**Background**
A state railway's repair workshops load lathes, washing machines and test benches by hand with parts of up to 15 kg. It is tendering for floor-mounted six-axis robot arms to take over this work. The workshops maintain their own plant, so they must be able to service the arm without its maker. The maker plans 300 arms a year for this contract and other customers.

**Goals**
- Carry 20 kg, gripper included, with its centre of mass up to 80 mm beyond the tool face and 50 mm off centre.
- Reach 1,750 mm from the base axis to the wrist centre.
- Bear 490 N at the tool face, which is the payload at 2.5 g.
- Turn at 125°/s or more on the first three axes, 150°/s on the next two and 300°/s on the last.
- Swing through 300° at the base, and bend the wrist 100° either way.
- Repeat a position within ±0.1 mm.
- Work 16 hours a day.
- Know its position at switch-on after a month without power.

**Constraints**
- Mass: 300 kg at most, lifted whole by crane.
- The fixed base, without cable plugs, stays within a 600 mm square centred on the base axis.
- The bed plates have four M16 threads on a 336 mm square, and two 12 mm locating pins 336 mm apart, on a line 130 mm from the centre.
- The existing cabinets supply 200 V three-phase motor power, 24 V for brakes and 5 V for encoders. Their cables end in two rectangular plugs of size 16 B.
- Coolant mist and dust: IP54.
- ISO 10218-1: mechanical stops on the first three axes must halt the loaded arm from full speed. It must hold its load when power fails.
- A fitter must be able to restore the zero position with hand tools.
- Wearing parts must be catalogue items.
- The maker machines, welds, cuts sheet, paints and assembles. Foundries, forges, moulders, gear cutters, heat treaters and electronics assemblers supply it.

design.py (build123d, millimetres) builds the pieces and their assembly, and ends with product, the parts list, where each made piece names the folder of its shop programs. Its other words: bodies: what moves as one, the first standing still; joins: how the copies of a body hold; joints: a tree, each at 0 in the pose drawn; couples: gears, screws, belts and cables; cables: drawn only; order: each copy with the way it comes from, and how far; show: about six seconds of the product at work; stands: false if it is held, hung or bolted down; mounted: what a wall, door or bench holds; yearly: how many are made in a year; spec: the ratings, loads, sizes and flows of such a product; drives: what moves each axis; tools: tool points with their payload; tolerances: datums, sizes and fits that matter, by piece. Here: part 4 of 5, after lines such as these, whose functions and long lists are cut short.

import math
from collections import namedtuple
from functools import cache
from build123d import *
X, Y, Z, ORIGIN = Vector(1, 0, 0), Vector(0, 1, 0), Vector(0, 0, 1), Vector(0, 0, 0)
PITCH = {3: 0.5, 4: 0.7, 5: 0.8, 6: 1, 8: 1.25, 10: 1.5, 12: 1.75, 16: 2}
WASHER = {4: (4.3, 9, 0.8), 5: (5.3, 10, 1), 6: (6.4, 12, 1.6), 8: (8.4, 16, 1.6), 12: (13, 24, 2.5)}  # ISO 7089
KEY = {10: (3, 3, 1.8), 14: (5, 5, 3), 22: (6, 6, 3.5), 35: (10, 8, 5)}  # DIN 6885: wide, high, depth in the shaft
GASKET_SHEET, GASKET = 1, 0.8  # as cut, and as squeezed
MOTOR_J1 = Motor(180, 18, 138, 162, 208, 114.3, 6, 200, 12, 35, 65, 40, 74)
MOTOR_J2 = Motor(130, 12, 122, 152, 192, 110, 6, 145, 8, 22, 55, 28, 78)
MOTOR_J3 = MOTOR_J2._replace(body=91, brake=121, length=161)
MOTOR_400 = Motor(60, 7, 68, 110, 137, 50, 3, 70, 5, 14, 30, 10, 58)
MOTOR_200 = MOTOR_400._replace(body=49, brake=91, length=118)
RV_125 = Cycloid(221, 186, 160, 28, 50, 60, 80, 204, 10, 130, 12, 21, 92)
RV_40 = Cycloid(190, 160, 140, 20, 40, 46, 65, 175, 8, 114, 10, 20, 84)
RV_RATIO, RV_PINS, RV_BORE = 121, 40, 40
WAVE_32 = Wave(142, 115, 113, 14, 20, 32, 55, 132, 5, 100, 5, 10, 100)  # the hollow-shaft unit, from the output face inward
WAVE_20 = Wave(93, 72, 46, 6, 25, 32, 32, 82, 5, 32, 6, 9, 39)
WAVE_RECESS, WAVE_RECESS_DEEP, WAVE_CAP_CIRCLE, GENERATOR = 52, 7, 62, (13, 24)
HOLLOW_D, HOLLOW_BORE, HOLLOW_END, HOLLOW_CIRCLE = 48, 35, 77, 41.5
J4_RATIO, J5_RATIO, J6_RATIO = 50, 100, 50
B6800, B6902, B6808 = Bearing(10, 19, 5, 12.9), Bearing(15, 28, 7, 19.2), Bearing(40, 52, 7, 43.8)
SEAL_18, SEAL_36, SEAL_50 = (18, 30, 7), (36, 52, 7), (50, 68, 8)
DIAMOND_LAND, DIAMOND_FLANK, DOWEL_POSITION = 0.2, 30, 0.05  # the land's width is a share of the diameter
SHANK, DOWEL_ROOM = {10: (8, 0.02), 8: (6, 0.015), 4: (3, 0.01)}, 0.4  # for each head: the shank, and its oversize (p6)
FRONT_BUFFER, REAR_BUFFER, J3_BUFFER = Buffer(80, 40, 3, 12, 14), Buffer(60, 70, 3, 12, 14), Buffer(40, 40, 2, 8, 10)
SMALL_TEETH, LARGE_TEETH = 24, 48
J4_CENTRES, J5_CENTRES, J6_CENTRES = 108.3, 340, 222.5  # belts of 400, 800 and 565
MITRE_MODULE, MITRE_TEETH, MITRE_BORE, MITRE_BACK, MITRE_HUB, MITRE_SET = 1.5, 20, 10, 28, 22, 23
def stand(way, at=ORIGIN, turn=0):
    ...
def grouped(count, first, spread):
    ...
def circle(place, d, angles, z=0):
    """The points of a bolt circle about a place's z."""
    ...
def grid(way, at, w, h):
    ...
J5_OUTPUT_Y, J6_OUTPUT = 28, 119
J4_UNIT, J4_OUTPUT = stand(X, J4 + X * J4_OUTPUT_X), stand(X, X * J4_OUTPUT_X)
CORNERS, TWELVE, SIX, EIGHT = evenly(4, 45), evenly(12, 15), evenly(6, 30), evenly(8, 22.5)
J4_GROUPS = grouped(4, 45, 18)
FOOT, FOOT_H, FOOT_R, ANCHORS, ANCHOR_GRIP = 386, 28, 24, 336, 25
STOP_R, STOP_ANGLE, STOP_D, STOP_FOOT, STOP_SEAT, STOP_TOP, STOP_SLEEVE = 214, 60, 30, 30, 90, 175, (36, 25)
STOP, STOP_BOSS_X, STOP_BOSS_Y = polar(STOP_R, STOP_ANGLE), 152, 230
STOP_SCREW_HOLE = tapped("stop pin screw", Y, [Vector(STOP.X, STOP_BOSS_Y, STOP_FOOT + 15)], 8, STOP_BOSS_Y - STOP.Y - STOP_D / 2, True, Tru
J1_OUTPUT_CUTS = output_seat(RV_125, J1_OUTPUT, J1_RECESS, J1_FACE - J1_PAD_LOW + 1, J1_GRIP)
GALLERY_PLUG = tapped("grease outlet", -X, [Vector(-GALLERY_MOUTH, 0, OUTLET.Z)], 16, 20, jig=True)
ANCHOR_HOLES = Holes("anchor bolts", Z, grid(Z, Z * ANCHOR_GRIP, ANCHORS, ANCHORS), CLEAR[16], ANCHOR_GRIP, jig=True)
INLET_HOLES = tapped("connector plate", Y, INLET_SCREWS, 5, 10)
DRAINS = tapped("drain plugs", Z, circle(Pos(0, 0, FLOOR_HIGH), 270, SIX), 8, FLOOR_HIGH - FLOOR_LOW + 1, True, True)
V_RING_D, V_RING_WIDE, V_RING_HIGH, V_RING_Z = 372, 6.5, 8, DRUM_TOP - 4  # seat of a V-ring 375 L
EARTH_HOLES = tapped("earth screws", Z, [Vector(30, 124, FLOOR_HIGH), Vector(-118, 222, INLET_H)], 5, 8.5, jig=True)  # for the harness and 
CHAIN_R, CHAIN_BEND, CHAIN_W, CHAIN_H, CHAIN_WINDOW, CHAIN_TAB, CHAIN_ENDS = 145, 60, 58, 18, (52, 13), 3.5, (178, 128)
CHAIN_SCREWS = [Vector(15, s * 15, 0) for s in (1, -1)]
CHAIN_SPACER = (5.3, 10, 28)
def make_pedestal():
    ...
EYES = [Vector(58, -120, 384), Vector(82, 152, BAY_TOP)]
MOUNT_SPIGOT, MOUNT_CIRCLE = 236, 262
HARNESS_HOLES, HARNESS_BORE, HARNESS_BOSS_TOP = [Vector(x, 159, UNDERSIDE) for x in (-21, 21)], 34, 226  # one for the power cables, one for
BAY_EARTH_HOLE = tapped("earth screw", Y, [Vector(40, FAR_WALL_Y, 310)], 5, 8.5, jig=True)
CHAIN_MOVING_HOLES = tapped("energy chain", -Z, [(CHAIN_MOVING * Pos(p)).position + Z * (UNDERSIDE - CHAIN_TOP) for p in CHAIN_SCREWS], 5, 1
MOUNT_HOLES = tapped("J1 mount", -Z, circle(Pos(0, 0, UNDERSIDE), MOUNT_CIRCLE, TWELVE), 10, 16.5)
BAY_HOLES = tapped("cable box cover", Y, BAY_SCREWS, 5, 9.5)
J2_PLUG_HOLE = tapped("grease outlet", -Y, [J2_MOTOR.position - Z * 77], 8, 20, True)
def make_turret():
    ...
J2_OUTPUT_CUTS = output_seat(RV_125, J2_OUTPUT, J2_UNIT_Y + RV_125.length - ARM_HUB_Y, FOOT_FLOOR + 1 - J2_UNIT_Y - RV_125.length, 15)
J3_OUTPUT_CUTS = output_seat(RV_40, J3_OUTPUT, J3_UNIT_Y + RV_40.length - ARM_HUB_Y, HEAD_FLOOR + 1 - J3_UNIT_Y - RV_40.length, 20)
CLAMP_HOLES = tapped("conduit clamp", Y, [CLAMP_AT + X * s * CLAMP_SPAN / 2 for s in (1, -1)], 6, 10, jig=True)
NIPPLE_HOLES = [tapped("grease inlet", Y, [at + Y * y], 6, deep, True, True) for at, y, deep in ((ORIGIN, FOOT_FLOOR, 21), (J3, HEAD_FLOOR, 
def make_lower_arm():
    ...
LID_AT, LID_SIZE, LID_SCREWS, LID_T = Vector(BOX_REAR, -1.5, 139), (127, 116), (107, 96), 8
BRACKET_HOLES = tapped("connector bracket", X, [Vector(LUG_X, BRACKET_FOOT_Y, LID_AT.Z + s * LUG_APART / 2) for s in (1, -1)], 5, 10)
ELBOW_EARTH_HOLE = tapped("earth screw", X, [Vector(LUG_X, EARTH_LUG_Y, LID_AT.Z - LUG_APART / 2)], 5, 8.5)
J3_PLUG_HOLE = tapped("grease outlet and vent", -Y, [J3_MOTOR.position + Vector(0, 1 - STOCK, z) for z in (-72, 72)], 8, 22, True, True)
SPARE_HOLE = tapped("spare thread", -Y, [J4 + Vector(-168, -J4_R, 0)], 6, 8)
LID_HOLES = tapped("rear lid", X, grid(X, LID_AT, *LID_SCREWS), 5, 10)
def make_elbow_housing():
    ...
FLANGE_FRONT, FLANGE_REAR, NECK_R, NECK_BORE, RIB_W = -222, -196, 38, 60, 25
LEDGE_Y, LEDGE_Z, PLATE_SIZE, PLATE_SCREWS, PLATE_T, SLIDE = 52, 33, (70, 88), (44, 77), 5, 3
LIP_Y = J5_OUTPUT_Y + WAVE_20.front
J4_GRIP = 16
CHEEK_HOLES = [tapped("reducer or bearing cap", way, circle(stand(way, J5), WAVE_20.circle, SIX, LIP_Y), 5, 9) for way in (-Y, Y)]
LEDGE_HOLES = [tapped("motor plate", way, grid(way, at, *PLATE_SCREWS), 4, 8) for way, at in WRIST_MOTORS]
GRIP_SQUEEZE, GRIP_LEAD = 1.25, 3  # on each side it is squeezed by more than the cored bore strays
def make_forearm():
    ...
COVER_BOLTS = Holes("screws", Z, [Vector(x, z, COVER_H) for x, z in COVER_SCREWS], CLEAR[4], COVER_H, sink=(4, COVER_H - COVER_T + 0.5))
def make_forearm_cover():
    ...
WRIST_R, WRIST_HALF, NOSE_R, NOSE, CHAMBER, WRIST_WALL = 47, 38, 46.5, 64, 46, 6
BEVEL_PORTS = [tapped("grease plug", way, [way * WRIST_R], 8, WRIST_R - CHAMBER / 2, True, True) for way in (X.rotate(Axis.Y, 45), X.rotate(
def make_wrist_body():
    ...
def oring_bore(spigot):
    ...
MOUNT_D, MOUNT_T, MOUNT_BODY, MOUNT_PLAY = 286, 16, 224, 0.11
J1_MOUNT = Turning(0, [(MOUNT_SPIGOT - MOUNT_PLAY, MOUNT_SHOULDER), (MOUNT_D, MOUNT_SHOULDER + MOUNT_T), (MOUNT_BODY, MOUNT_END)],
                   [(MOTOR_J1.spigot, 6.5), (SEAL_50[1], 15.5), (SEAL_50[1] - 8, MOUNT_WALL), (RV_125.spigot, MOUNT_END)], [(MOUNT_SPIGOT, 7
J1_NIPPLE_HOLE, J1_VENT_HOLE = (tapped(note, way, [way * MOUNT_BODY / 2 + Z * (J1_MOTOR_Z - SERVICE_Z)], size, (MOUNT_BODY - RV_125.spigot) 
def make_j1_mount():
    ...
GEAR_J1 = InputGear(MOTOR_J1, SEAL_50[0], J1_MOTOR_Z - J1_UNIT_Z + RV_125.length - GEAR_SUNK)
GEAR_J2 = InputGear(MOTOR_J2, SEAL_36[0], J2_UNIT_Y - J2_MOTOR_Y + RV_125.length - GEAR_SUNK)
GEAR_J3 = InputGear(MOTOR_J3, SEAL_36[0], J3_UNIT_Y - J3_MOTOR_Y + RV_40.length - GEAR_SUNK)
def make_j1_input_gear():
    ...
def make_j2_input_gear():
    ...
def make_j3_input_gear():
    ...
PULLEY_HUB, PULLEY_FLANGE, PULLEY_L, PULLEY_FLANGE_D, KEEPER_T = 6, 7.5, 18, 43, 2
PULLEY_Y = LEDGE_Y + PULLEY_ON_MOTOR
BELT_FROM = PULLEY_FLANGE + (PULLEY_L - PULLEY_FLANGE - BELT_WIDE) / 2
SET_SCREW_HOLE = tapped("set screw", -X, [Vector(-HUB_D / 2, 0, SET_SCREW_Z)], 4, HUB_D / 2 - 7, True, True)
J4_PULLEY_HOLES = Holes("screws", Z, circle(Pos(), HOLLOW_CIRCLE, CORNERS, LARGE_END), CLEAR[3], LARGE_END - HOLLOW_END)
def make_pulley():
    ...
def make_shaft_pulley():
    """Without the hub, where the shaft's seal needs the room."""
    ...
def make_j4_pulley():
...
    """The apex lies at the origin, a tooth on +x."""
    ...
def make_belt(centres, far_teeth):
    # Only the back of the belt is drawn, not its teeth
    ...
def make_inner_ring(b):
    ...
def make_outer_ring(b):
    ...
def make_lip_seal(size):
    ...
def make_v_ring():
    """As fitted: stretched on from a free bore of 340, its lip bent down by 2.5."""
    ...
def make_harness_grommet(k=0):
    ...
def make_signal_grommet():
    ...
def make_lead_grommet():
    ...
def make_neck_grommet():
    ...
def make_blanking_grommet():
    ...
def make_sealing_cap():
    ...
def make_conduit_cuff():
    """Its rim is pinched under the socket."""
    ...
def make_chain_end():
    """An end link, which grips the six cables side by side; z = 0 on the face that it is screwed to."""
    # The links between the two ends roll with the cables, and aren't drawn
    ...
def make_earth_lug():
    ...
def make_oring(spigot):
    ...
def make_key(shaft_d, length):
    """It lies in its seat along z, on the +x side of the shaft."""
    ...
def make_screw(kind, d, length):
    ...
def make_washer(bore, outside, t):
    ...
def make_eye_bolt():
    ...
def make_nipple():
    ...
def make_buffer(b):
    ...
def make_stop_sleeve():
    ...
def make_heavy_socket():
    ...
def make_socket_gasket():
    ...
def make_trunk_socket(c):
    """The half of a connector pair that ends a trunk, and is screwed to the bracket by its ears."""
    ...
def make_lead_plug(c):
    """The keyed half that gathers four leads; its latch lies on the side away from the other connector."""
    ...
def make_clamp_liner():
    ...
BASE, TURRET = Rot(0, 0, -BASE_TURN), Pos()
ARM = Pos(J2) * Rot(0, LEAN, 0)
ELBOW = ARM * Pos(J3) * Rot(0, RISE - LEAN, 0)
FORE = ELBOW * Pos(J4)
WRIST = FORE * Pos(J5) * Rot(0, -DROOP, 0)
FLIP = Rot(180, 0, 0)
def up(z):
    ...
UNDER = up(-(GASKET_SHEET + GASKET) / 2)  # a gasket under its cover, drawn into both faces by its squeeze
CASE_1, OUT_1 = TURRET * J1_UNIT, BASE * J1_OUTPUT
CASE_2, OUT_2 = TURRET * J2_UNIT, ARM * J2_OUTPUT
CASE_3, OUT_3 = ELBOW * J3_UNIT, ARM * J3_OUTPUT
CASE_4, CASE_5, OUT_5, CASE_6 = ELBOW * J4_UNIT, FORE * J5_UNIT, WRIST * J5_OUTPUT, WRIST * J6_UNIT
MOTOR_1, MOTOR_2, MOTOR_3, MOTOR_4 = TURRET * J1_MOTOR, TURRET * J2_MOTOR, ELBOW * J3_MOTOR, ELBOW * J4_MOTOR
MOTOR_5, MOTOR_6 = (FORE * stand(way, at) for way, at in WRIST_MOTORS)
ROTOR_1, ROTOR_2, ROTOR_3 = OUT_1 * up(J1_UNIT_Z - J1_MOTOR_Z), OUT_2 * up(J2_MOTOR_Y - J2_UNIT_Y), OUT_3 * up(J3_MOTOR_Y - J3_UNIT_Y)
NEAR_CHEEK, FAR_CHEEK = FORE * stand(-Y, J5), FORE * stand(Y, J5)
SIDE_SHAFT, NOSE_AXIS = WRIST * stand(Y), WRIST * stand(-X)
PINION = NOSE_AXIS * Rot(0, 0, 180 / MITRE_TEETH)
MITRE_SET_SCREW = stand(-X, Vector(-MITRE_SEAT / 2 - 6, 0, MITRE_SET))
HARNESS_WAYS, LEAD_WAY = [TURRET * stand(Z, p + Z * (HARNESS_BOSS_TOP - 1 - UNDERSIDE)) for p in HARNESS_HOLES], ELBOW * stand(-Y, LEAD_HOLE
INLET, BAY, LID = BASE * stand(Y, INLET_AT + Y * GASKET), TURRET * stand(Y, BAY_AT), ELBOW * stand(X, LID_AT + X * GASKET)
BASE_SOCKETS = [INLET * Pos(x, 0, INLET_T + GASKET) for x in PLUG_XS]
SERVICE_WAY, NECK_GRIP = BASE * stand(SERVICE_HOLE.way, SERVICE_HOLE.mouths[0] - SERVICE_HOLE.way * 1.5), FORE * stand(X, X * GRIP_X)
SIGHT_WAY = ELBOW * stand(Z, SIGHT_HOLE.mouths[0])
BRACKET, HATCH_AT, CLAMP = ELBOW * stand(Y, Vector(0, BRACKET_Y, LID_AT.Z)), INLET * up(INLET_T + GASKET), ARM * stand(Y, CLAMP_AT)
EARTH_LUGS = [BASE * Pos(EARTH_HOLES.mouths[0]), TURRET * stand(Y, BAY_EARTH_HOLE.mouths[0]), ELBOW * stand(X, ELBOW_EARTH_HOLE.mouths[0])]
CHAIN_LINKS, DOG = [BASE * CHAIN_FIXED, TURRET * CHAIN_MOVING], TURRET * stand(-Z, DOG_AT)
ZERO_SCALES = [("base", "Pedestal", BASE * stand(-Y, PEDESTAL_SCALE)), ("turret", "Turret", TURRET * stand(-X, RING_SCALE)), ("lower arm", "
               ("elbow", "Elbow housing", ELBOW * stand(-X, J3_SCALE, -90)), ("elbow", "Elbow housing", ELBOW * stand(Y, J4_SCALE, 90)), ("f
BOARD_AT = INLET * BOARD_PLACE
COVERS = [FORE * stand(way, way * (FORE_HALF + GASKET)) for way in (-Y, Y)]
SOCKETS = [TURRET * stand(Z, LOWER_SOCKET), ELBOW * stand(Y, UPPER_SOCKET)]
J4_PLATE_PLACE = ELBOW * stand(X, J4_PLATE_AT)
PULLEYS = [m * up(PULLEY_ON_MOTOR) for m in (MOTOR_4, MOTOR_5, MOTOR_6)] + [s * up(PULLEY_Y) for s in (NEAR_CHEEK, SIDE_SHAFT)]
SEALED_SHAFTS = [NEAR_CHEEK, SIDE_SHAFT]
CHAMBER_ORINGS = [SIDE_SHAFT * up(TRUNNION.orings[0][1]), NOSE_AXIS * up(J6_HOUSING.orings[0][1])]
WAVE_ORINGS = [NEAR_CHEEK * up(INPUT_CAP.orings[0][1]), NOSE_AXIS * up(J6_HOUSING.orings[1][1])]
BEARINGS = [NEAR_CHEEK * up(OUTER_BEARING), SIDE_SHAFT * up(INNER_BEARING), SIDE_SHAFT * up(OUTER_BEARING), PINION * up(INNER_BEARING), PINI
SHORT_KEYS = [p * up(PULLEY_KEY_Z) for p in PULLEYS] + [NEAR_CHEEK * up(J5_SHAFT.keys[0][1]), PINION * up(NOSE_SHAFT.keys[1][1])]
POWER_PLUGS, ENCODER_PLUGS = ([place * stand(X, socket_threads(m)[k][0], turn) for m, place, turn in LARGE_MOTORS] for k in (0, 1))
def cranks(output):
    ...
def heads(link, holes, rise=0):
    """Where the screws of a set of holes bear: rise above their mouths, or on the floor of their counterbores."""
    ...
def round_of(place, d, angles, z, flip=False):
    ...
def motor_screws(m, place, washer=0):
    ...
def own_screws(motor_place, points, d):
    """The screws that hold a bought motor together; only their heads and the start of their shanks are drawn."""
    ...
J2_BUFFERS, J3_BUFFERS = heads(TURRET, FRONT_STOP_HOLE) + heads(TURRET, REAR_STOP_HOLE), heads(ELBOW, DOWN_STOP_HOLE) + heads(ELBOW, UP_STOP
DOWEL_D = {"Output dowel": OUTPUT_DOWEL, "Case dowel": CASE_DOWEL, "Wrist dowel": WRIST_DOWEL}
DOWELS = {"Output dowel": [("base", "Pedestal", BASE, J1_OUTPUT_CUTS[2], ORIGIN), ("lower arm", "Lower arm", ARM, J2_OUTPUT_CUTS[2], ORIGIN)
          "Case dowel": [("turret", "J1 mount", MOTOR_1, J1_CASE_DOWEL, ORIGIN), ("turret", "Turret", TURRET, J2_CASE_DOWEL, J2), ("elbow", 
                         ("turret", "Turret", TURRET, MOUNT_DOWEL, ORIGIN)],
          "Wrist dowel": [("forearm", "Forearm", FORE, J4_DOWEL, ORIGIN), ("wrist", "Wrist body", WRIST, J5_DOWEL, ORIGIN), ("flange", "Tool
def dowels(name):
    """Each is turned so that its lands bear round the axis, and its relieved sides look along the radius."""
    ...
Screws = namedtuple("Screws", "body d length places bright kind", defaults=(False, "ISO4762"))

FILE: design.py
WASHERS = {"J1 motor washer": ("turret", 12, motor_screws(MOTOR_J1, MOTOR_1)), "J2 motor washer": ("turret", 8, motor_screws(MOTOR_J2, MOTOR_2)),
           "J3 motor washer": ("elbow", 8, motor_screws(MOTOR_J3, MOTOR_3)), "J4 plate washer": ("elbow", 5, heads(ELBOW, J4_PLATE_HOLES, J4_PLATE_T)),
           "J5 plate washer": ("forearm", 4, heads(FORE, LEDGE_HOLES[0], PLATE_T)), "J6 plate washer": ("forearm", 4, heads(FORE, LEDGE_HOLES[1], PLATE_T))}


def over(washer, length, bright=False):
    body, d, places = WASHERS[washer]
    return Screws(body, d, length, [p * up(WASHER[d][2]) for p in places], bright)


# Cap screws in the joints are of class 12.9. Screws are set with medium threadlocker, which also seals through holes; earth screws have toothed washers on bare metal instead. Neither is drawn
SCREWS = {
    # The anchors are M16 x 50 and run 25 into the site's bed plate; only what stands above the floor is drawn
    "Anchor bolt": Screws("base", 16, ANCHOR_GRIP, heads(BASE, ANCHOR_HOLES)),
    "Connector plate screw": Screws("base", 5, 14, heads(BASE, INLET_HOLES, GASKET + INLET_T)),
    "Heavy socket screw": Screws("base", 4, 10, heads(INLET, PLUG_HOLES, GASKET + 4)),
    "Board screw": Screws("base", 3, 6, [BOARD_AT * Pos(p) * FLIP for p in grid(Z, ORIGIN, *BOARD_SCREWS)], True),
    "Battery cover screw": Screws("base", 4, 8, heads(INLET, HATCH_HOLES, GASKET + COVER_SHEET), True),
    "Drain plug": Screws("base", 8, 10, heads(BASE, DRAINS, -1), kind="ISO4026"),
    "Earth screw": Screws("base", 5, 8, heads(BASE, EARTH_HOLES, 1), True),
    "Fixed end screw": Screws("base", 5, 12, [CHAIN_LINKS[0] * Pos(p + Z * CHAIN_TAB) for p in CHAIN_SCREWS], kind="ISO10642"),
    "Moving end screw": Screws("turret", 5, 40, [CHAIN_LINKS[1] * Pos(p + Z * CHAIN_TAB) for p in CHAIN_SCREWS], kind="ISO10642"),
    "J1 outlet plug": Screws("base", 16, 16, heads(BASE, GALLERY_PLUG, -1), kind="ISO4026"),
    "Stop pin screw": Screws("base", 8, 12, heads(BASE, STOP_SCREW_HOLE, 12 - STOP_SCREW_HOLE.depth - 0.05), kind="ISO4026"),
    "J1 output screw": Screws("base", 12, 40, heads(BASE, J1_OUTPUT_CUTS[1])),
    "J1 case screw": Screws("turret", 10, 40, round_of(CASE_1, RV_125.circle, TWELVE, RV_125.top)),
    "J1 mount screw": Screws("turret", 10, 30, heads(TURRET, MOUNT_HOLES, MOUNT_T)),
    "J1 motor screw": over("J1 motor washer", 35),
    "J1 gear screw": Screws("J1 rotor", 6, 90, [ROTOR_1 * up(GEAR_J1.tip)]),
    "J1 grease plug": Screws("turret", 8, 10, heads(MOTOR_1, J1_VENT_HOLE, -0.5), kind="ISO4026"),
    "Stop dog screw": Screws("turret", 12, 30, [DOG * up(DOG_GRIP)]),
    "Cable box screw": Screws("turret", 5, 10, heads(TURRET, BAY_HOLES, COVER_SHEET), True),
    "Turret earth screw": Screws("turret", 5, 8, heads(TURRET, BAY_EARTH_HOLE, 1), True),
    "Lower socket screw": Screws("turret", 4, 12, heads(SOCKETS[0], SOCKET_BOLTS)),
    "J2 motor screw": over("J2 motor washer", 25, True),
    "J2 gear screw": Screws("J2 rotor", 6, 55, [ROTOR_2 * up(GEAR_J2.tip)]),
    "J2 grease plug": Screws("turret", 8, 10, heads(TURRET, J2_PLUG_HOLE), kind="ISO4026"),
    "J2 case screw": Screws("turret", 10, 40, round_of(CASE_2, RV_125.circle, TWELVE, RV_125.top)),
    "J2 output screw": Screws("lower arm", 12, 35, heads(ARM, J2_OUTPUT_CUTS[1])),
    "Clamp screw": Screws("lower arm", 6, 10, heads(ARM, CLAMP_HOLES, CLAMP_T), True),
    "J3 output screw": Screws("lower arm", 10, 35, heads(ARM, J3_OUTPUT_CUTS[1])),
    "J3 case screw": Screws("elbow", 8, 35, round_of(CASE_3, RV_40.circle, TWELVE, RV_40.top)),
    "J3 motor screw": over("J3 motor washer", 25, True),
    "J3 gear screw": Screws("J3 rotor", 6, 70, [ROTOR_3 * up(GEAR_J3.tip)]),
    "J3 grease plug": Screws("elbow", 8, 10, heads(ELBOW, J3_PLUG_HOLE), kind="ISO4026"),
    "Upper socket screw": Screws("elbow", 4, 12, heads(SOCKETS[1], SOCKET_BOLTS)),
    "Lid screw": Screws("elbow", 5, 16, heads(ELBOW, LID_HOLES, GASKET + LID_T)),
    "Bracket screw": Screws("elbow", 5, 10, heads(ELBOW, BRACKET_HOLES, BRACKET_T), True),
    "Connector screw": Screws("elbow", 3, 6, heads(BRACKET, EAR_HOLES, EAR_T), True),
    "Spare plug": Screws("elbow", 6, 6, heads(ELBOW, SPARE_HOLE, -0.3), kind="ISO4026"),
    "Elbow earth screw": Screws("elbow", 5, 8, heads(ELBOW, ELBOW_EARTH_HOLE, 1), True),
    "J4 case screw": Screws("elbow", WAVE_32.screw, 25, round_of(CASE_4, WAVE_32.circle, TWELVE, WAVE_32.front, True)),
    "Belt case screw": Screws("elbow", 6, 80, heads(ELBOW, CASE_BOLTS)),
    "J4 plate screw": over("J4 plate washer", 20, True),
    "J4 motor screw": Screws("elbow", 5, 16, motor_screws(MOTOR_400, MOTOR_4), True),
    "J4 pulley screw": Screws("J4 input", 3, 20, heads(CASE_4, J4_PULLEY_HOLES)),
    "J4 output screw": Screws("forearm", 5, 25, round_of(FORE * J4_OUTPUT, WAVE_32.out_circle, J4_GROUPS, -J4_GRIP, True)),
    **{f"{j} pulley set screw": Screws(f"{j} rotor", 4, 6, heads(p, SET_SCREW_HOLE), kind="ISO4026") for j, p in zip(("J4", "J5", "J6"), PULLEYS)},
    "Wrist grease plug": Screws("wrist", 8, 10, [p for h in BEVEL_PORTS for p in heads(WRIST, h, -0.5)], kind="ISO4026"),
    "J5 plate screw": over("J5 plate washer", 12), "J6 plate screw": over("J6 plate washer", 12),
    "J5 motor screw": Screws("forearm", 5, 12, motor_screws(MOTOR_400, MOTOR_5)),
    "J6 motor screw": Screws("forearm", 5, 12, motor_screws(MOTOR_200, MOTOR_6)),
    "J5 case screw": Screws("forearm", 5, 14, heads(FORE, CHEEK_HOLES[0], CAP_Y - LIP_Y)),
    "Bearing cap screw": Screws("forearm", 5, 14, heads(FAR_CHEEK, BEARING_CAP_BOLTS)),
    "Input cap screw": Screws("forearm", 3, 8, heads(NEAR_CHEEK, INPUT_CAP_BOLTS)),
    "Near cover screw": Screws("forearm", 4, 12, heads(COVERS[0], COVER_BOLTS), True),
    "Far cover screw": Screws("forearm", 4, 12, heads(COVERS[1], COVER_BOLTS), True),
    "J5 output screw": Screws("wrist", 6, 14, round_of(OUT_5, WAVE_20.out_circle, EIGHT, -WRIST_WALL, True), kind="ISO7380"),
    "Side gear set screw": Screws("J6 input", 4, 6, [SIDE_SHAFT * MITRE_SET_SCREW], kind="ISO4026"),
    "Nose gear set screw": Screws("J6 pinion", 4, 6, [PINION * MITRE_SET_SCREW], kind="ISO4026"),
    "Trunnion screw": Screws("wrist", 4, 12, heads(SIDE_SHAFT, TRUNNION_BOLTS)),
    "J6 case screw": Screws("wrist", 5, 40, round_of(CASE_6, WAVE_20.circle, SIX, WAVE_20.front, True)),
    "Generator screw": Screws("J6 pinion", 5, 10, [PINION * up(J6_GENERATOR[1] + 2)], kind="ISO7380"),
    "Flange screw": Screws("flange", 6, 20, heads(NOSE_AXIS, TOOL_BOLTS)),
}


def screws(name):
    s = SCREWS[name]
    return [place * make_screw(s.kind, s.d, s.length) for place in s.places]


def washers(name):
    _, d, places = WASHERS[name]
    return [place * make_washer(*WASHER[d]) for place in places]


if __name__ == "__main__":
    motor_pulley, keeper, spacer, socket, cover, gasket, plate = make_pulley(), make_pulley_keeper(), make_spacer(), make_conduit_socket(), make_forearm_cover(), make_cover_gasket(), make_wrist_motor_plate()
    shaft_pulley, seal_sleeve, zero_scale = make_shaft_pulley(), make_seal_sleeve(), make_zero_scale()
    assembly = Compound(children=[
        BASE * make_pedestal(),  # Pedestal-1
        INLET * UNDER * make_connector_gasket(),  # Connector gasket-1
        INLET * make_connector_plate(),  # Connector plate-1
        *[p * UNDER * make_socket_gasket() for p in BASE_SOCKETS],  # Socket gasket
        BASE_SOCKETS[0] * make_heavy_socket(),  # Power socket-1
        BASE_SOCKETS[1] * make_heavy_socket(),  # Signal socket-1
        *[INLET * Pos(p) * FLIP * make_washer(3, STANDOFF_D, STANDOFF_L) for p in STANDOFFS],  # Standoff
        BOARD_AT * make_battery_board(),  # Battery board-1
        HATCH_AT * UNDER * make_battery_gasket(),  # Battery gasket-1
        HATCH_AT * make_battery_cover(),  # Battery cover-1
        BASE * Pos(STOP) * make_stop_pin(),  # Stop pin-1
        BASE * Pos(STOP) * make_stop_sleeve(),  # Stop sleeve-1
        *[p * make_earth_lug() for p in EARTH_LUGS],  # Earth lug
        BASE * Pos(EARTH_HOLES.mouths[1]) * make_washer(*WASHER[5]),  # Earth washer-1
        *[p * make_chain_end() for p in CHAIN_LINKS],  # Chain end
        *[p * make_washer(*CHAIN_SPACER) for p in heads(TURRET, CHAIN_MOVING_HOLES)],  # Chain spacer
        *[p * make_blanking_grommet() for p in (SERVICE_WAY, SIGHT_WAY)],  # Blanking grommet
        BASE * up(V_RING_Z) * make_v_ring(),  # V-ring-1
        TURRET * make_turret(),  # Turret-1
        DOG * make_stop_dog(),  # Stop dog-1
        J2_BUFFERS[0] * make_buffer(FRONT_BUFFER),  # Stop buffer-1

        J2_BUFFERS[1] * make_buffer(REAR_BUFFER),  # Rear stop buffer-1
        *[p * make_buffer(J3_BUFFER) for p in J3_BUFFERS],  # Elbow buffer
        *[p * zero_scale for _, _, p in ZERO_SCALES],  # Zero scale
        *dowels("Output dowel"),  # Output dowel
        *dowels("Case dowel"),  # Case dowel
        *dowels("Wrist dowel"),  # Wrist dowel
        HARNESS_WAYS[0] * make_harness_grommet(),  # Harness grommet-1
        HARNESS_WAYS[1] * make_signal_grommet(),  # Signal grommet-1
        MOTOR_1 * make_j1_mount(),  # J1 mount-1
        MOTOR_1 * up(J1_MOUNT.orings[0][1]) * make_oring(MOUNT_SPIGOT),  # J1 mount O-ring-1
        MOTOR_1 * make_motor_stator(MOTOR_J1),  # J1 motor stator-1
        MOTOR_1 * make_motor_brake(MOTOR_J1),  # J1 motor brake-1
        MOTOR_1 * make_motor_encoder(MOTOR_J1),  # J1 motor encoder-1
        *own_screws(MOTOR_1, tie_screws(MOTOR_J1), 5),  # J1 motor tie screw
        *own_screws(MOTOR_1, cap_screws(MOTOR_J1), 3),  # J1 motor cap screw
        ROTOR_1 * make_motor_rotor(MOTOR_J1),  # J1 motor rotor-1
        ROTOR_1 * up(motor_key(MOTOR_J1)) * make_key(MOTOR_J1.shaft, MOTOR_J1.key_l),  # J1 key-1
        ROTOR_1 * make_j1_input_gear(),  # J1 input gear-1
        MOTOR_1 * up(7.5) * make_lip_seal(SEAL_50),  # Lip seal 50-1
        MOTOR_1 * up(MOTOR_J1.spigot_h / 2) * make_oring(MOTOR_J1.spigot),  # J1 motor O-ring-1
        *[p * make_cycloid_case(RV_125) for p in (CASE_1, CASE_2)],  # Large reducer case
        *[p * up(z) * make_main_bearing(RV_125) for p in (CASE_1, CASE_2) for z in main_bearings(RV_125)],  # Large main bearing
        *[p * make_cycloid_output(RV_125) for p in (OUT_1, OUT_2)],  # Large reducer output
        *[p * make_crank(RV_125) for p in cranks(OUT_1) + cranks(OUT_2)],  # Large reducer crank
        *[p * up(RV_125.seat - 6) * make_oring(RV_125.spigot) for p in (CASE_1, CASE_2)],  # Large reducer O-ring
        BAY * make_cable_box_cover(),  # Cable box cover-1
        *[p * socket for p in SOCKETS],  # Conduit socket
        *[p * make_conduit_cuff() for p in SOCKETS],  # Conduit cuff
        *[stand(Z, p, turn) * make_eye_bolt() for p, turn in zip(EYES, (-30, 0))],  # Eye bolt
        MOTOR_2 * make_motor_stator(MOTOR_J2),  # J2 motor stator-1
        MOTOR_2 * make_motor_brake(MOTOR_J2),  # J2 motor brake-1
        MOTOR_2 * make_motor_encoder(MOTOR_J2),  # J2 motor encoder-1
        *own_screws(MOTOR_2, tie_screws(MOTOR_J2), 5),  # J2 motor tie screw
        *own_screws(MOTOR_2, cap_screws(MOTOR_J2), 3),  # J2 motor cap screw
        ROTOR_2 * make_motor_rotor(MOTOR_J2),  # J2 motor rotor-1
        ROTOR_2 * make_j2_input_gear(),  # J2 input gear-1
        *[p * up(motor_key(MOTOR_J2)) * make_key(MOTOR_J2.shaft, MOTOR_J2.key_l) for p in (ROTOR_2, ROTOR_3)],  # Motor key
        *[p * up(7.5) * make_lip_seal(SEAL_36) for p in (MOTOR_2, MOTOR_3)],  # Lip seal 36
        *[p * up(MOTOR_J2.spigot_h / 2) * make_oring(MOTOR_J2.spigot) for p in (MOTOR_2, MOTOR_3)],  # Motor O-ring
        *[p * make_plug(28) for p in POWER_PLUGS],  # Power plug
        *[p * make_plug(18) for p in ENCODER_PLUGS],  # Encoder plug
        ARM * make_lower_arm(),  # Lower arm-1
        *[p * make_nipple() for p in [*heads(ARM, NIPPLE_HOLES[0]), *heads(ARM, NIPPLE_HOLES[1]), *heads(MOTOR_1, J1_NIPPLE_HOLE)]],  # Grease nipple
        CLAMP * make_conduit_clamp(),  # Conduit clamp-1
        CLAMP * make_clamp_liner(),  # Clamp liner-1
        ELBOW * make_elbow_housing(),  # Elbow housing-1
        LEAD_WAY * make_lead_grommet(),  # Lead grommet-1
        MOTOR_3 * make_motor_stator(MOTOR_J3),  # J3 motor stator-1
        MOTOR_3 * make_motor_brake(MOTOR_J3),  # J3 motor brake-1
        MOTOR_3 * make_motor_encoder(MOTOR_J3),  # J3 motor encoder-1
        *own_screws(MOTOR_3, tie_screws(MOTOR_J3), 5),  # J3 motor tie screw
        *own_screws(MOTOR_3, cap_screws(MOTOR_J3), 3),  # J3 motor cap screw
        ROTOR_3 * make_motor_rotor(MOTOR_J3),  # J3 motor rotor-1
        ROTOR_3 * make_j3_input_gear(),  # J3 input gear-1
        CASE_3 * make_cycloid_case(RV_40),  # J3 reducer case-1
        *[CASE_3 * up(z) * make_main_bearing(RV_40) for z in main_bearings(RV_40)],  # J3 main bearing
        OUT_3 * make_cycloid_output(RV_40),  # J3 reducer output-1
        *[p * make_crank(RV_40) for p in cranks(OUT_3)],  # J3 reducer crank
        CASE_3 * up(RV_40.seat - 6) * make_oring(RV_40.spigot),  # J3 reducer O-ring-1
        LID * UNDER * make_lid_gasket(),  # Lid gasket-1
        LID * make_rear_lid(),  # Rear lid-1
        BRACKET * make_connector_bracket(),  # Connector bracket-1
        BRACKET * Pos(POWER_CONNECTOR.at) * make_trunk_socket(POWER_CONNECTOR),  # Power trunk socket-1
        BRACKET * Pos(POWER_CONNECTOR.at) * make_lead_plug(POWER_CONNECTOR),  # Power lead plug-1
        BRACKET * Pos(SIGNAL_CONNECTOR.at) * make_trunk_socket(SIGNAL_CONNECTOR),  # Signal trunk socket-1
        BRACKET * Pos(SIGNAL_CONNECTOR.at) * make_lead_plug(SIGNAL_CONNECTOR),  # Signal lead plug-1
        ELBOW * make_belt_case(),  # Belt case-1
        J4_PLATE_PLACE * make_j4_motor_plate(),  # J4 motor plate-1
        *[p * make_motor_stator(MOTOR_400) for p in (MOTOR_4, MOTOR_5)],  # Wrist motor stator
        *[p * make_motor_brake(MOTOR_400) for p in (MOTOR_4, MOTOR_5)],  # Wrist motor brake
        *[p * make_motor_encoder(MOTOR_400) for p in (MOTOR_4, MOTOR_5)],  # Wrist motor encoder
        *[p * make_motor_rotor(MOTOR_400) for p in (MOTOR_4, MOTOR_5)],  # Wrist motor rotor
        CASE_4 * make_wave_case_32(),  # J4 reducer case-1
        CASE_4 * make_wave_output_32(),  # J4 reducer output-1
        CASE_4 * make_hollow_shaft(),  # J4 reducer hollow shaft-1
        CASE_4 * up(WAVE_32.seat + 6) * make_oring(WAVE_32.body),  # J4 reducer O-ring-1
        CASE_4 * make_j4_pulley(),  # J4 pulley-1
        PULLEYS[0] * up(BELT_FROM) * Rot(0, 0, -90) * make_belt(J4_CENTRES, LARGE_TEETH),  # J4 belt-1
        CASE_4 * make_cable_sleeve(),  # Cable sleeve-1
        FORE * make_forearm(),  # Forearm-1
        NECK_GRIP * make_neck_grommet(),  # Neck grommet-1
        *[p * UNDER * gasket for p in COVERS],  # Cover gasket
        *[p * cover for p in COVERS],  # Forearm cover
        *[p * plate for p in (MOTOR_5, MOTOR_6)],  # Wrist motor plate
        MOTOR_6 * make_motor_stator(MOTOR_200),  # J6 motor stator-1
        MOTOR_6 * make_motor_brake(MOTOR_200),  # J6 motor brake-1
        MOTOR_6 * make_motor_encoder(MOTOR_200),  # J6 motor encoder-1
        MOTOR_6 * make_motor_rotor(MOTOR_200),  # J6 motor rotor-1
        *[p * motor_pulley for p in PULLEYS[:3]],  # Pulley
        *[p * shaft_pulley for p in PULLEYS[3:]],  # Shaft pulley
        *[p * up(PULLEY_L) * keeper for p in PULLEYS[1:]],  # Pulley keeper
        *[p * up(PULLEY_L + KEEPER_T) * make_screw("ISO7380", 5, 10) for p in PULLEYS[1:]],  # Keeper screw
        *[p * make_key(14, SHORT_KEY) for p in SHORT_KEYS],  # Short key
        NEAR_CHEEK * up(PULLEY_Y + BELT_FROM) * make_belt(J5_CENTRES, SMALL_TEETH),  # J5 belt-1
        FAR_CHEEK * up(PULLEY_Y + BELT_FROM) * make_belt(J6_CENTRES, SMALL_TEETH),  # J6 belt-1
        CASE_5 * make_wave_case_20(),  # J5 reducer case-1
        OUT_5 * make_wave_output_20(),  # J5 reducer output-1
        CASE_5 * make_wave_generator_20(),  # J5 wave generator-1
        NEAR_CHEEK * make_j5_shaft(),  # J5 shaft-1
        NEAR_CHEEK * make_thrust_collar(),  # Thrust collar-1
        NEAR_CHEEK * make_input_cap(),  # Input cap-1
        NEAR_CHEEK * up(PILOT_BEARING) * make_inner_ring(B6800),  # Pilot bearing inner-1
        NEAR_CHEEK * up(PILOT_BEARING) * make_outer_ring(B6800),  # Pilot bearing outer-1
        *[p * make_inner_ring(B6902) for p in BEARINGS],  # Shaft bearing inner
        *[p * make_outer_ring(B6902) for p in BEARINGS],  # Shaft bearing outer
        *[p * spacer for p in (BEARINGS[4] * up(B6902.width), NEAR_CHEEK * up(J5_OUTPUT_Y))],  # Spacer
        *[p * up(OUTER_BEARING + B6902.width) * seal_sleeve for p in SEALED_SHAFTS],  # Seal sleeve
        *[p * up(SEAL_END) * FLIP * make_lip_seal(SEAL_18) for p in SEALED_SHAFTS],  # Lip seal 18
        *[p * make_oring(CHAMBER) for p in CHAMBER_ORINGS],  # Chamber O-ring
        *[p * make_oring(WAVE_RECESS) for p in WAVE_ORINGS],  # Wrist reducer O-ring
        BEARINGS[1] * up(B6902.width) * make_side_sleeve(),  # Side sleeve-1
        BEARINGS[3] * up(B6902.width) * make_nose_sleeve(),  # Nose sleeve-1
        FAR_CHEEK * make_bearing_cap(),  # Bearing cap-1
        FAR_CHEEK * up(SUPPORT_BEARING) * make_inner_ring(B6808),  # Support bearing inner-1
        FAR_CHEEK * up(SUPPORT_BEARING) * make_outer_ring(B6808),  # Support bearing outer-1
        WRIST * make_wrist_body(),  # Wrist body-1
        SIDE_SHAFT * make_trunnion(),  # Trunnion-1
        SIDE_SHAFT * make_j6_shaft(),  # J6 shaft-1
        *[p * make_mitre_gear() for p in (SIDE_SHAFT, PINION)],  # Mitre gear
        *[p * up(MITRE_KEY) * make_key(MITRE_BORE, SHORT_KEY) for p in (SIDE_SHAFT, PINION)],  # Mitre key
        NOSE_AXIS * make_j6_housing(),  # J6 housing-1
        PINION * make_nose_shaft(),  # Nose shaft-1
        CASE_6 * make_wave_case_20(),  # J6 reducer case-1
        CASE_6 * make_wave_output_20(),  # J6 reducer output-1
        PINION * up(J6_OUTPUT) * FLIP * make_wave_generator_20(),  # J6 wave generator-1
        PINION * up(J6_GENERATOR[1]) * make_washer(5.5, 18, 2),  # Generator washer-1
        NOSE_AXIS * up(J6_OUTPUT - 0.5) * make_sealing_cap(),  # Sealing cap-1
        NOSE_AXIS * make_tool_flange(),  # Tool flange-1
        *washers("J1 motor washer"),  # J1 motor washer
        *washers("J2 motor washer"),  # J2 motor washer
        *washers("J3 motor washer"),  # J3 motor washer
        *washers("J4 plate washer"),  # J4 plate washer
        *washers("J5 plate washer"),  # J5 plate washer
        *washers("J6 plate washer"),  # J6 plate washer
        *screws("Anchor bolt"),  # Anchor bolt
        *screws("Connector plate screw"),  # Connector plate screw
        *screws("Heavy socket screw"),  # Heavy socket screw
        *screws("Board screw"),  # Board screw
        *screws("Battery cover screw"),  # Battery cover screw
        *screws("Drain plug"),  # Drain plug
        *screws("Earth screw"),  # Earth screw
        *screws("Fixed end screw"),  # Fixed end screw
        *screws("Moving end screw"),  # Moving end screw
        *screws("J1 outlet plug"),  # J1 outlet plug
        *screws("Stop pin screw"),  # Stop pin screw
        *screws("J1 output screw"),  # J1 output screw
        *screws("J1 case screw"),  # J1 case screw
        *screws("J1 mount screw"),  # J1 mount screw
        *screws("J1 motor screw"),  # J1 motor screw
        *screws("J1 gear screw"),  # J1 gear screw
        *screws("J1 grease plug"),  # J1 grease plug
        *screws("Stop dog screw"),  # Stop dog screw
        *screws("Cable box screw"),  # Cable box screw
        *screws("Turret earth screw"),  # Turret earth screw
        *screws("Lower socket screw"),  # Lower socket screw
        *screws("J2 motor screw"),  # J2 motor screw
        *screws("J2 gear screw"),  # J2 gear screw
        *screws("J2 grease plug"),  # J2 grease plug
        *screws("J2 case screw"),  # J2 case screw
        *screws("J2 output screw"),  # J2 output screw
        *screws("Clamp screw"),  # Clamp screw
        *screws("J3 output screw"),  # J3 output screw
        *screws("J3 case screw"),  # J3 case screw
        *screws("J3 motor screw"),  # J3 motor screw
        *screws("J3 gear screw"),  # J3 gear screw
        *screws("J3 grease plug"),  # J3 grease plug
        *screws("Upper socket screw"),  # Upper socket screw
        *screws("Lid screw"),  # Lid screw
        *screws("Bracket screw"),  # Bracket screw
        *screws("Connector screw"),  # Connector screw
        *screws("Spare plug"),  # Spare plug
        *screws("Elbow earth screw"),  # Elbow earth screw
        *screws("J4 case screw"),  # J4 case screw
        *screws("Belt case screw"),  # Belt case screw
        *screws("J4 plate screw"),  # J4 plate screw
        *screws("J4 motor screw"),  # J4 motor screw
        *screws("J4 pulley screw"),  # J4 pulley screw
        *screws("J4 output screw"),  # J4 output screw
        *screws("J4 pulley set screw"),  # J4 pulley set screw
        *screws("J5 pulley set screw"),  # J5 pulley set screw
        *screws("J6 pulley set screw"),  # J6 pulley set screw
        *screws("Wrist grease plug"),  # Wrist grease plug
        *screws("J5 plate screw"),  # J5 plate screw
        *screws("J6 plate screw"),  # J6 plate screw
        *screws("J5 motor screw"),  # J5 motor screw
        *screws("J6 motor screw"),  # J6 motor screw
        *screws("J5 case screw"),  # J5 case screw
        *screws("Bearing cap screw"),  # Bearing cap screw
        *screws("Input cap screw"),  # Input cap screw
        *screws("Near cover screw"),  # Near cover screw
        *screws("Far cover screw"),  # Far cover screw
        *screws("J5 output screw"),  # J5 output screw
        *screws("Side gear set screw"),  # Side gear set screw
        *screws("Nose gear set screw"),  # Nose gear set screw
        *screws("Trunnion screw"),  # Trunnion screw
        *screws("J6 case screw"),  # J6 case screw
        *screws("Generator screw"),  # Generator screw
        *screws("Flange screw"),  # Flange screw
    ])


# ---- Product
ORANGE, BLACK = "#e83c12 paint", "#141414 paint"
IRON, DUCTILE, CAST_ALU, ALU, STEEL, SHAFT_STEEL, GEAR_STEEL, NBR = "cast iron", "ductile iron", "aluminium A356", "aluminium 6061-T6", "mild steel S235", "steel C45", "case-hardening steel 16MnCr5", "rubber NBR"
TOUGH_STEEL, STAINLESS = "structural steel S355", "stainless steel 304"


def n(name, *numbers):
    return [f"{name}-{k}" for k in numbers or (1,)]


def each(*names):
    """Every copy of these screws and washers."""
    return [f"{name}-{k + 1}" for name in names for k in range(len(SCREWS[name].places if name in SCREWS else WASHERS[name][2]))]


def thread(male, d, start, end, pitch=None):
    return {"male": male, "d": d, "pitch": pitch or PITCH[d], "from": list(start), "to": list(end)}


def tappings(d, size, angles, start, end):
    return [thread(False, d, p + Z * start, p + Z * end) for p in circle(Pos(), size, angles)]


def bought(name, finish, grams=None, threads=None, material=None):
    return {k: v for k, v in dict(bought=name, finish=finish, grams=grams, threads=threads, material=material).items() if v}


def motor_pieces(name, m, rating, grams, stator_finish=BLACK):
    label = f"AC servo motor {rating}, 200 V, {m.square} flange, with thermal protector, 24 V brake and absolute encoder"
    power, signal = ([thread(True, d, mouth, mouth - X * 10, 1.27)] if m.square > 100 else None for mouth, d in socket_threads(m))
    own = {f"{name} tie screw": bought(label, "stainless steel", 3), f"{name} cap screw": bought(label, "stainless steel", 1)} if m.square > 100 else {}
    return {**own, f"{name} stator": bought(label, stator_finish, round(0.57 * grams), power), f"{name} brake": bought(label, BLACK, round(0.18 * grams)),
            f"{name} encoder": bought(label, BLACK, round(0.03 * grams), signal),
            f"{name} rotor": bought(label, "steel", round(0.22 * grams), [thread(False, shaft_screw(m), Z * m.shaft_l, Z * (m.shaft_l - 18))])}


def cycloid_pieces(name, u, size, grams):
    label = f"cycloidal reducer {size}, ratio {RV_RATIO}, with main bearings and oil seal"
    return {f"{name} reducer case": bought(label, "blackened steel", round(0.36 * grams)), f"{name} main bearing": bought(label, "steel", round(0.04 * grams)),
            f"{name} reducer output": bought(label, "steel", round(0.47 * grams), tappings(u.out_screw, u.out_circle, grouped(3, 60, u.out_spread), u.length, u.length - 22)),
            f"{name} reducer crank": bought(label, "steel", round(0.03 * grams))}


def wave_pieces(name, ratio, finish):
    u, label = WAVE_20, f"strain wave reducer size 20, ratio {ratio}, with crossed-roller bearing and oil seal"
    return {f"{name} reducer case": bought(label, finish, 720, tappings(3, WAVE_CAP_CIRCLE, CORNERS, u.length, u.length - 6.5)),
            f"{name} reducer output": bought(label, "steel", 130, tappings(u.out_screw, u.out_circle, EIGHT, 0, u.out_depth + 1.5)), f"{name} wave generator": bought(label, "steel", 130)}


def motor(name, k=1):
    own = [copy for part in ("tie screw", "cap screw") if f"{name} {part}" in BOUGHT for copy in n(f"{name} {part}", 1, 2, 3, 4)]
    return [f"{name} {part}-{k}" for part in ("stator", "brake", "encoder")] + own


def way(place, direction=Z):
    return list((place * Pos(direction)).position - place.position)


def hinge(name, on, moves, place, direction=Z, limits=None):
    return {"name": name, "type": "hinge", "on": on, "moves": moves, "at": list(place.position), "axis": way(place, direction), **({"range": [round(v, 1) for v in limits]} if limits else {})}


def put(copies, place=None, direction=Z, travel=60):
    return {"put": copies, **({"from": way(place, direction), "travel": travel} if place else {})}


def fasten(name, travel=0):
    """The steps that lay a set of washers and drive their screws."""
    s, washer = SCREWS[name], name.replace("screw", "washer")
    return [put(each(k), s.places[0], Z, travel or s.length + 5) for k in [washer] * (washer in WASHERS) + [name]]


def group(name, *steps):
    return {"group": name, "steps": list(steps)}


def geared_motor(j, place, key, ring):
    return group(f"{j} motor", put(motor(f"{j} motor") + n(f"{j} motor rotor")), put(ring, place, Z, 90), put(key, place, X, 20), put(n(f"{j} input gear"), place, Z, 80), *fasten(f"{j} gear screw"))


def pulley(k):
    return n("Pulley", k) if k <= 3 else n("Shaft pulley", k - 3)


def pulley_on(k):
    return put(pulley(k), PULLEYS[k - 1], Z, 25)


def keeper_on(k):
    """The J4 motor's pulley has no keeper: its flange and the large pulley's lie on opposite sides of the belt."""
    return [put(n("Pulley keeper", k - 1), PULLEYS[k - 1], Z, 10), put(n("Keeper screw", k - 1), PULLEYS[k - 1], Z, 15)]


def belted_motor(j, name, copy, plate, k):
    place = PULLEYS[k - 1]
    return group(f"{j} motor", put(motor(name, copy) + n(f"{name} rotor", copy)), put(plate, place, Z, 40), *fasten(f"{j} motor screw", 150), put(n("Short key", k), place, X, 15), pulley_on(k), *fasten(f"{j} pulley set screw"))


def dowel_in(name, k):
    _, _, place, hole, _ = DOWELS[name][k - 1]
    return put(n(name, k), place, hole.way, 2 * DOWEL_D[name])


def one_by_one(name, places, travel):
    return [put(n(name, k), p, Z, travel) for k, p in enumerate(places, 1)]


def bearing(k):
    return n("Shaft bearing inner", k) + n("Shaft bearing outer", k)


def connector(name):
    return n(f"{name} trunk socket") + n(f"{name} lead plug")


def wave(j):
    return n(f"{j} reducer case") + n(f"{j} reducer output") + n(f"{j} wave generator")


MADE = {
    "Pedestal": (DUCTILE, ORANGE), "Turret": (DUCTILE, ORANGE), "J1 mount": (IRON, "grey paint"), "Lower arm": (DUCTILE, ORANGE), "Elbow housing": (CAST_ALU, ORANGE),
    "Forearm": (CAST_ALU, ORANGE), "Forearm cover": (CAST_ALU, ORANGE), "Wrist body": (CAST_ALU, ORANGE),
    "J1 input gear": (GEAR_STEEL, "steel"), "J2 input gear": (GEAR_STEEL, "steel"), "J3 input gear": (GEAR_STEEL, "steel"),
    "Pulley": (ALU, "aluminium"), "J4 pulley": (ALU, "aluminium"), "Pulley keeper": (STEEL, "zinc steel"),
    "J5 shaft": (SHAFT_STEEL, "steel"), "J6 shaft": (SHAFT_STEEL, "steel"), "Nose shaft": (SHAFT_STEEL, "steel"), "Spacer": (SHAFT_STEEL, "blackened steel"),
    "Side sleeve": (SHAFT_STEEL, "blackened steel"), "Nose sleeve": (SHAFT_STEEL, "blackened steel"), "Thrust collar": (SHAFT_STEEL, "blackened steel"),
    "Trunnion": (SHAFT_STEEL, "blackened steel"), "Bearing cap": (ALU, "aluminium"), "Input cap": (ALU, "aluminium"), "J6 housing": (ALU, ORANGE),
    "Tool flange": (SHAFT_STEEL, "blackened steel"), "Cable sleeve": ("acetal (POM)", "white plastic"), "Conduit socket": (ALU, ORANGE),
    "Belt case": (ALU, BLACK), "J4 motor plate": (ALU, ORANGE), "Wrist motor plate": (STEEL, "zinc steel"), "Rear lid": (ALU, ORANGE),
    "Connector plate": (STEEL, BLACK), "Cable box cover": (STEEL, BLACK), "Conduit clamp": (STAINLESS, "stainless steel"),
    "Cover gasket": (NBR, "black rubber"), "Lid gasket": (NBR, "black rubber"), "Connector gasket": (NBR, "black rubber"), "Battery board": ("FR4", "green plastic"),
    "Shaft pulley": (ALU, "aluminium"), "Seal sleeve": (SHAFT_STEEL, "steel"), "Stop pin": (TOUGH_STEEL, "zinc steel"), "Stop dog": (SHAFT_STEEL, ORANGE), "Connector bracket": (STEEL, "zinc steel"),
    "Zero scale": (STAINLESS, "stainless steel"), "Battery cover": (STEEL, BLACK), "Battery gasket": (NBR, "black rubber")}
WAVE_32_LABEL = f"strain wave reducer size 32, ratio {J4_RATIO}, hollow shaft, with crossed-roller bearing for 580 N m and oil seals"
PAINTED_OVER = ("J4 output screw", "J6 case screw", "Lid screw", "Upper socket screw", "J3 output screw", "Spare plug", "Wrist grease plug")
BOUGHT = {
    **motor_pieces("J1 motor", MOTOR_J1, "2.9 kW, 18.6 N m, 3000 rpm at most", 19500), **motor_pieces("J2 motor", MOTOR_J2, "3 kW, 11.5 N m at 2500 rpm, 3000 rpm at most", 11000), **motor_pieces("J3 motor", MOTOR_J3, "1.5 kW, 6 N m at 2500 rpm, 3000 rpm at most", 7500),
    **motor_pieces("Wrist motor", MOTOR_400, "400 W, 1.27 N m", 1900, "aluminium"), **motor_pieces("J6 motor", MOTOR_200, "200 W, 0.64 N m", 1500, "aluminium"),
    **cycloid_pieces("Large", RV_125, "125N", 13900), **cycloid_pieces("J3", RV_40, "40E", 9300), **wave_pieces("J5", J5_RATIO, "steel"), **wave_pieces("J6", J6_RATIO, ORANGE),
    "J4 reducer case": bought(WAVE_32_LABEL, "steel", 1600),
    "J4 reducer output": bought(WAVE_32_LABEL, "steel", 1000, tappings(5, WAVE_32.out_circle, J4_GROUPS, 0, WAVE_32.out_depth + 2)),
    "J4 reducer hollow shaft": bought(WAVE_32_LABEL, "steel", 550, tappings(3, HOLLOW_CIRCLE, CORNERS, HOLLOW_END, HOLLOW_END - 10)),
    **{f"{j} belt": bought(f"toothed belt HTD {length}-5M-9", "black rubber", length // 25, material="rubber CR") for j, length in (("J4", 400), ("J5", 800), ("J6", 565))},
    # These bearings are sealed both sides (2RS) and have C3 play, which their names can't say
    **{f"{name} bearing {ring}": {"bought": label} for name, label in (("Pilot", "BEARING 6800"), ("Shaft", "BEARING 6902")) for ring in ("inner", "outer")},
    **{f"Support bearing {ring}": bought("sealed ball bearing 6808-2RS, 40 x 52 x 7", "steel", 16) for ring in ("inner", "outer")},
    **{name: {"bought": f"ORING {oring_bore(d)}x{ORING_CORD}"} for name, d in (("J1 mount O-ring", MOUNT_SPIGOT), ("J1 motor O-ring", MOTOR_J1.spigot), ("Motor O-ring", MOTOR_J2.spigot), ("Large reducer O-ring", RV_125.spigot), ("J3 reducer O-ring", RV_40.spigot), ("J4 reducer O-ring", WAVE_32.body),
                                                                                ("Chamber O-ring", CHAMBER), ("Wrist reducer O-ring", WAVE_RECESS))},
    **{name: bought(f"diamond locating pin, head {d} e8 x {d} with lands of {DIAMOND_LAND * d:.1f}, shank {SHANK[d][0]} p6 x {d}, hardened and ground", "steel", grams)
       for (name, d), grams in zip(DOWEL_D.items(), (7.5, 3.5, 0.4))},
    **{f"Lip seal {s[0]}": bought("radial shaft seal {} x {} x {}".format(*s), "black rubber", grams, material=NBR) for s, grams in ((SEAL_18, 6), (SEAL_36, 15), (SEAL_50, 15))},
    **{name: bought(f"parallel key DIN 6885 A {KEY[d][0]} x {KEY[d][1]} x {length}", "steel", material=SHAFT_STEEL) for name, d, length in (("J1 key", 35, MOTOR_J1.key_l), ("Motor key", 22, MOTOR_J2.key_l), ("Short key", 14, SHORT_KEY), ("Mitre key", MITRE_BORE, SHORT_KEY))},

    "Mitre gear": bought(f"stock mitre gear, module {MITRE_MODULE}, {MITRE_TEETH} teeth, hardened", "steel", 50, [thread(False, 4, Vector(-MITRE_HUB / 2, 0, MITRE_SET), Vector(-MITRE_BORE / 2, 0, MITRE_SET))]),
    "V-ring": bought("V-ring seal 375 L", "black rubber", 55, material=NBR),
    "Harness grommet": bought(f"split cable grommet {HARNESS_BORE}, cord grip for three cables of 11", "black rubber", 10, material=NBR),
    "Signal grommet": bought(f"split cable grommet {HARNESS_BORE}, cord grip for one cable of 10 and two of 6", "black rubber", 12, material=NBR),
    "Clamp liner": bought(f"self-adhesive rubber strip {LINER_W} x {LINER_T}", "black rubber", 5, material=NBR),
    "Lead grommet": bought("split cable grommet 28, cord grip for four cables", "black rubber", 4, material=NBR),
    "Neck grommet": bought(f"split cable grommet {NECK_BORE + 2 * GRIP_SQUEEZE}, cord grip for four cables", "black rubber", 28, material=NBR),
    "Blanking grommet": bought("blanking grommet 20", "black rubber", 3, material=NBR), "Sealing cap": bought("bore sealing cap 19 x 6, rubber on a steel core", "black rubber", 4, material=NBR),
    "Conduit cuff": bought("flanged grommet for corrugated conduit 38", "black rubber", 16, material=NBR),
    "Chain end": bought(f"end link of a rotary energy chain, {CHAIN_W} x {CHAIN_H}, bend radius {CHAIN_BEND}, sold with its 750 of links", "black plastic", 12, material="PA6-GF30"),
    "Chain spacer": bought("spacer sleeve {} x {} x {}".format(*CHAIN_SPACER), "zinc steel", 12),
    "Earth lug": bought("crimp ring terminal M5, 4 mm2", "zinc steel", 2, material="copper"), "Earth washer": {"bought": "ISO7089 M5"},
    "Power plug": bought("angled round power plug, shell 28, 4 poles of 46 A and 2 of 13 A, keyed", "#6b6650 paint", 150, [thread(False, 28, -Z * 9, ORIGIN, 1.27)]),
    "Encoder plug": bought("angled round encoder plug, shell 18, 10 poles, keyed", BLACK, 60, [thread(False, 18, -Z * 9, ORIGIN, 1.27)]),
    "Power socket": bought("heavy-duty connector size 16 B, bulkhead housing with two levers, modules of 6 x 40 A, 8 x 16 A and 17 x 10 A with earth, 250 V", "grey paint", 280),
    "Signal socket": bought("heavy-duty connector size 16 B, bulkhead housing with two levers, 72 poles with earth", "grey paint", 280),
    "Socket gasket": bought("flange gasket of a size 16 B bulkhead housing", "black rubber", 1, material=NBR),
    **{f"{name} {half}": bought(f"latching crimp connector pair for a panel, keyed, {c.poles} poles at {c.pitch}, {rating}", "white plastic", grams, material="PA6 V0")
       for name, c, rating, grams in (("Power", POWER_CONNECTOR, "600 V 13 A", 12), ("Signal", SIGNAL_CONNECTOR, "250 V 3 A", 7)) for half in ("trunk socket", "lead plug")},
    "Eye bolt": bought("eye bolt DIN 580 M10", "zinc steel", 110, [thread(True, 10, ORIGIN, -Z * 17)]),
    "Grease nipple": bought("grease nipple DIN 71412 M6", "zinc steel", 4, [thread(True, 6, ORIGIN, -Z * 5.5)]),
    **{name: bought(f"polyurethane stop buffer {b.d} x {b.high}, 90 Shore A, between steel plates, with M{b.stud} stud", finish, grams, [thread(True, b.stud, ORIGIN, -Z * b.stud_l)])
       for name, b, finish, grams in (("Stop buffer", FRONT_BUFFER, "#e83c12 plastic", 450), ("Rear stop buffer", REAR_BUFFER, "black rubber", 360), ("Elbow buffer", J3_BUFFER, "#e83c12 plastic", 95))},
    "Stop sleeve": bought("polyurethane bush {} x {} x {}".format(STOP_D, *STOP_SLEEVE), "black rubber", 10, material="TPU"),
    "Generator washer": bought("washer DIN 440 5.5 x 18 x 2", "zinc steel", 4), "Standoff": {"bought": f"STANDOFF M3x{STANDOFF_L}"}, "Keeper screw": {"bought": "ISO7380 M5x10"},
    **{name: {"bought": f"{s.kind} M{s.d}x{s.length}", "finish": ORANGE if name in PAINTED_OVER else "stainless steel" if s.bright else "blackened steel"} for name, s in SCREWS.items()},
    **{name: {"bought": f"ISO7089 M{d}"} for name, (_, d, _) in WASHERS.items()}}

BODIES = {
    "base": n("Pedestal") + n("Large reducer output", 1) + n("V-ring"),
    "turret": n("Turret") + n("J1 mount") + motor("J1 motor") + motor("J2 motor") + n("Large reducer case", 1, 2) + n("Large main bearing", 1, 2, 3, 4) + n("Large reducer O-ring", 1, 2) + n("Lip seal 50") + n("Lip seal 36", 1)
    + n("J1 mount O-ring") + n("J1 motor O-ring") + n("Motor O-ring", 1) + n("Cable box cover") + n("Earth lug", 2) + n("Conduit socket", 1) + n("Conduit cuff", 1) + n("Harness grommet") + n("Signal grommet") + n("Eye bolt", 1, 2) + n("Power plug", 1, 2) + n("Encoder plug", 1, 2)
    + n("Stop dog") + n("Stop buffer") + n("Rear stop buffer") + n("Chain end", 2) + n("Chain spacer", 1, 2) + n("Grease nipple", 3),
    "lower arm": n("Lower arm") + n("Large reducer output", 2) + n("J3 reducer output") + n("Grease nipple", 1, 2) + n("Conduit clamp") + n("Clamp liner"),
    "elbow": n("Elbow housing") + motor("J3 motor") + motor("Wrist motor", 1) + n("J3 reducer case") + n("J3 main bearing", 1, 2) + n("J3 reducer O-ring") + n("Lip seal 36", 2) + n("Motor O-ring", 2) + n("Lid gasket") + n("Rear lid")
    + n("Connector bracket") + connector("Power") + connector("Signal") + n("Earth lug", 3) + n("Elbow buffer", 1, 2) + n("Blanking grommet", 2) + n("Conduit socket", 2) + n("Conduit cuff", 2) + n("Lead grommet") + n("Power plug", 3) + n("Encoder plug", 3) + n("Belt case") + n("J4 motor plate") + n("J4 reducer case") + n("J4 reducer O-ring") + n("J4 belt"),
    "forearm": n("Forearm") + n("Neck grommet") + n("J4 reducer output") + n("Cable sleeve") + n("Cover gasket", 1, 2) + n("Forearm cover", 1, 2) + n("Wrist motor plate", 1, 2) + motor("Wrist motor", 2) + motor("J6 motor") + n("J5 belt") + n("J6 belt")
    + n("J5 reducer case") + n("Input cap") + n("Wrist reducer O-ring", 1) + n("Lip seal 18", 1) + n("Shaft bearing outer", 1) + n("Bearing cap") + n("Support bearing outer"),
    "wrist": n("Wrist body") + n("J5 reducer output") + n("Pilot bearing outer") + n("Spacer", 2) + n("Trunnion") + n("Support bearing inner") + n("Shaft bearing outer", 2, 3, 4, 5) + n("J6 housing") + n("J6 reducer case")
    + n("Chamber O-ring", 1, 2) + n("Wrist reducer O-ring", 2) + n("Lip seal 18", 2),
    "flange": n("Tool flange") + n("J6 reducer output") + n("Sealing cap"),
    "J1 rotor": n("J1 motor rotor") + n("J1 key") + n("J1 input gear"), "J2 rotor": n("J2 motor rotor") + n("Motor key", 1) + n("J2 input gear"), "J3 rotor": n("J3 motor rotor") + n("Motor key", 2) + n("J3 input gear"),
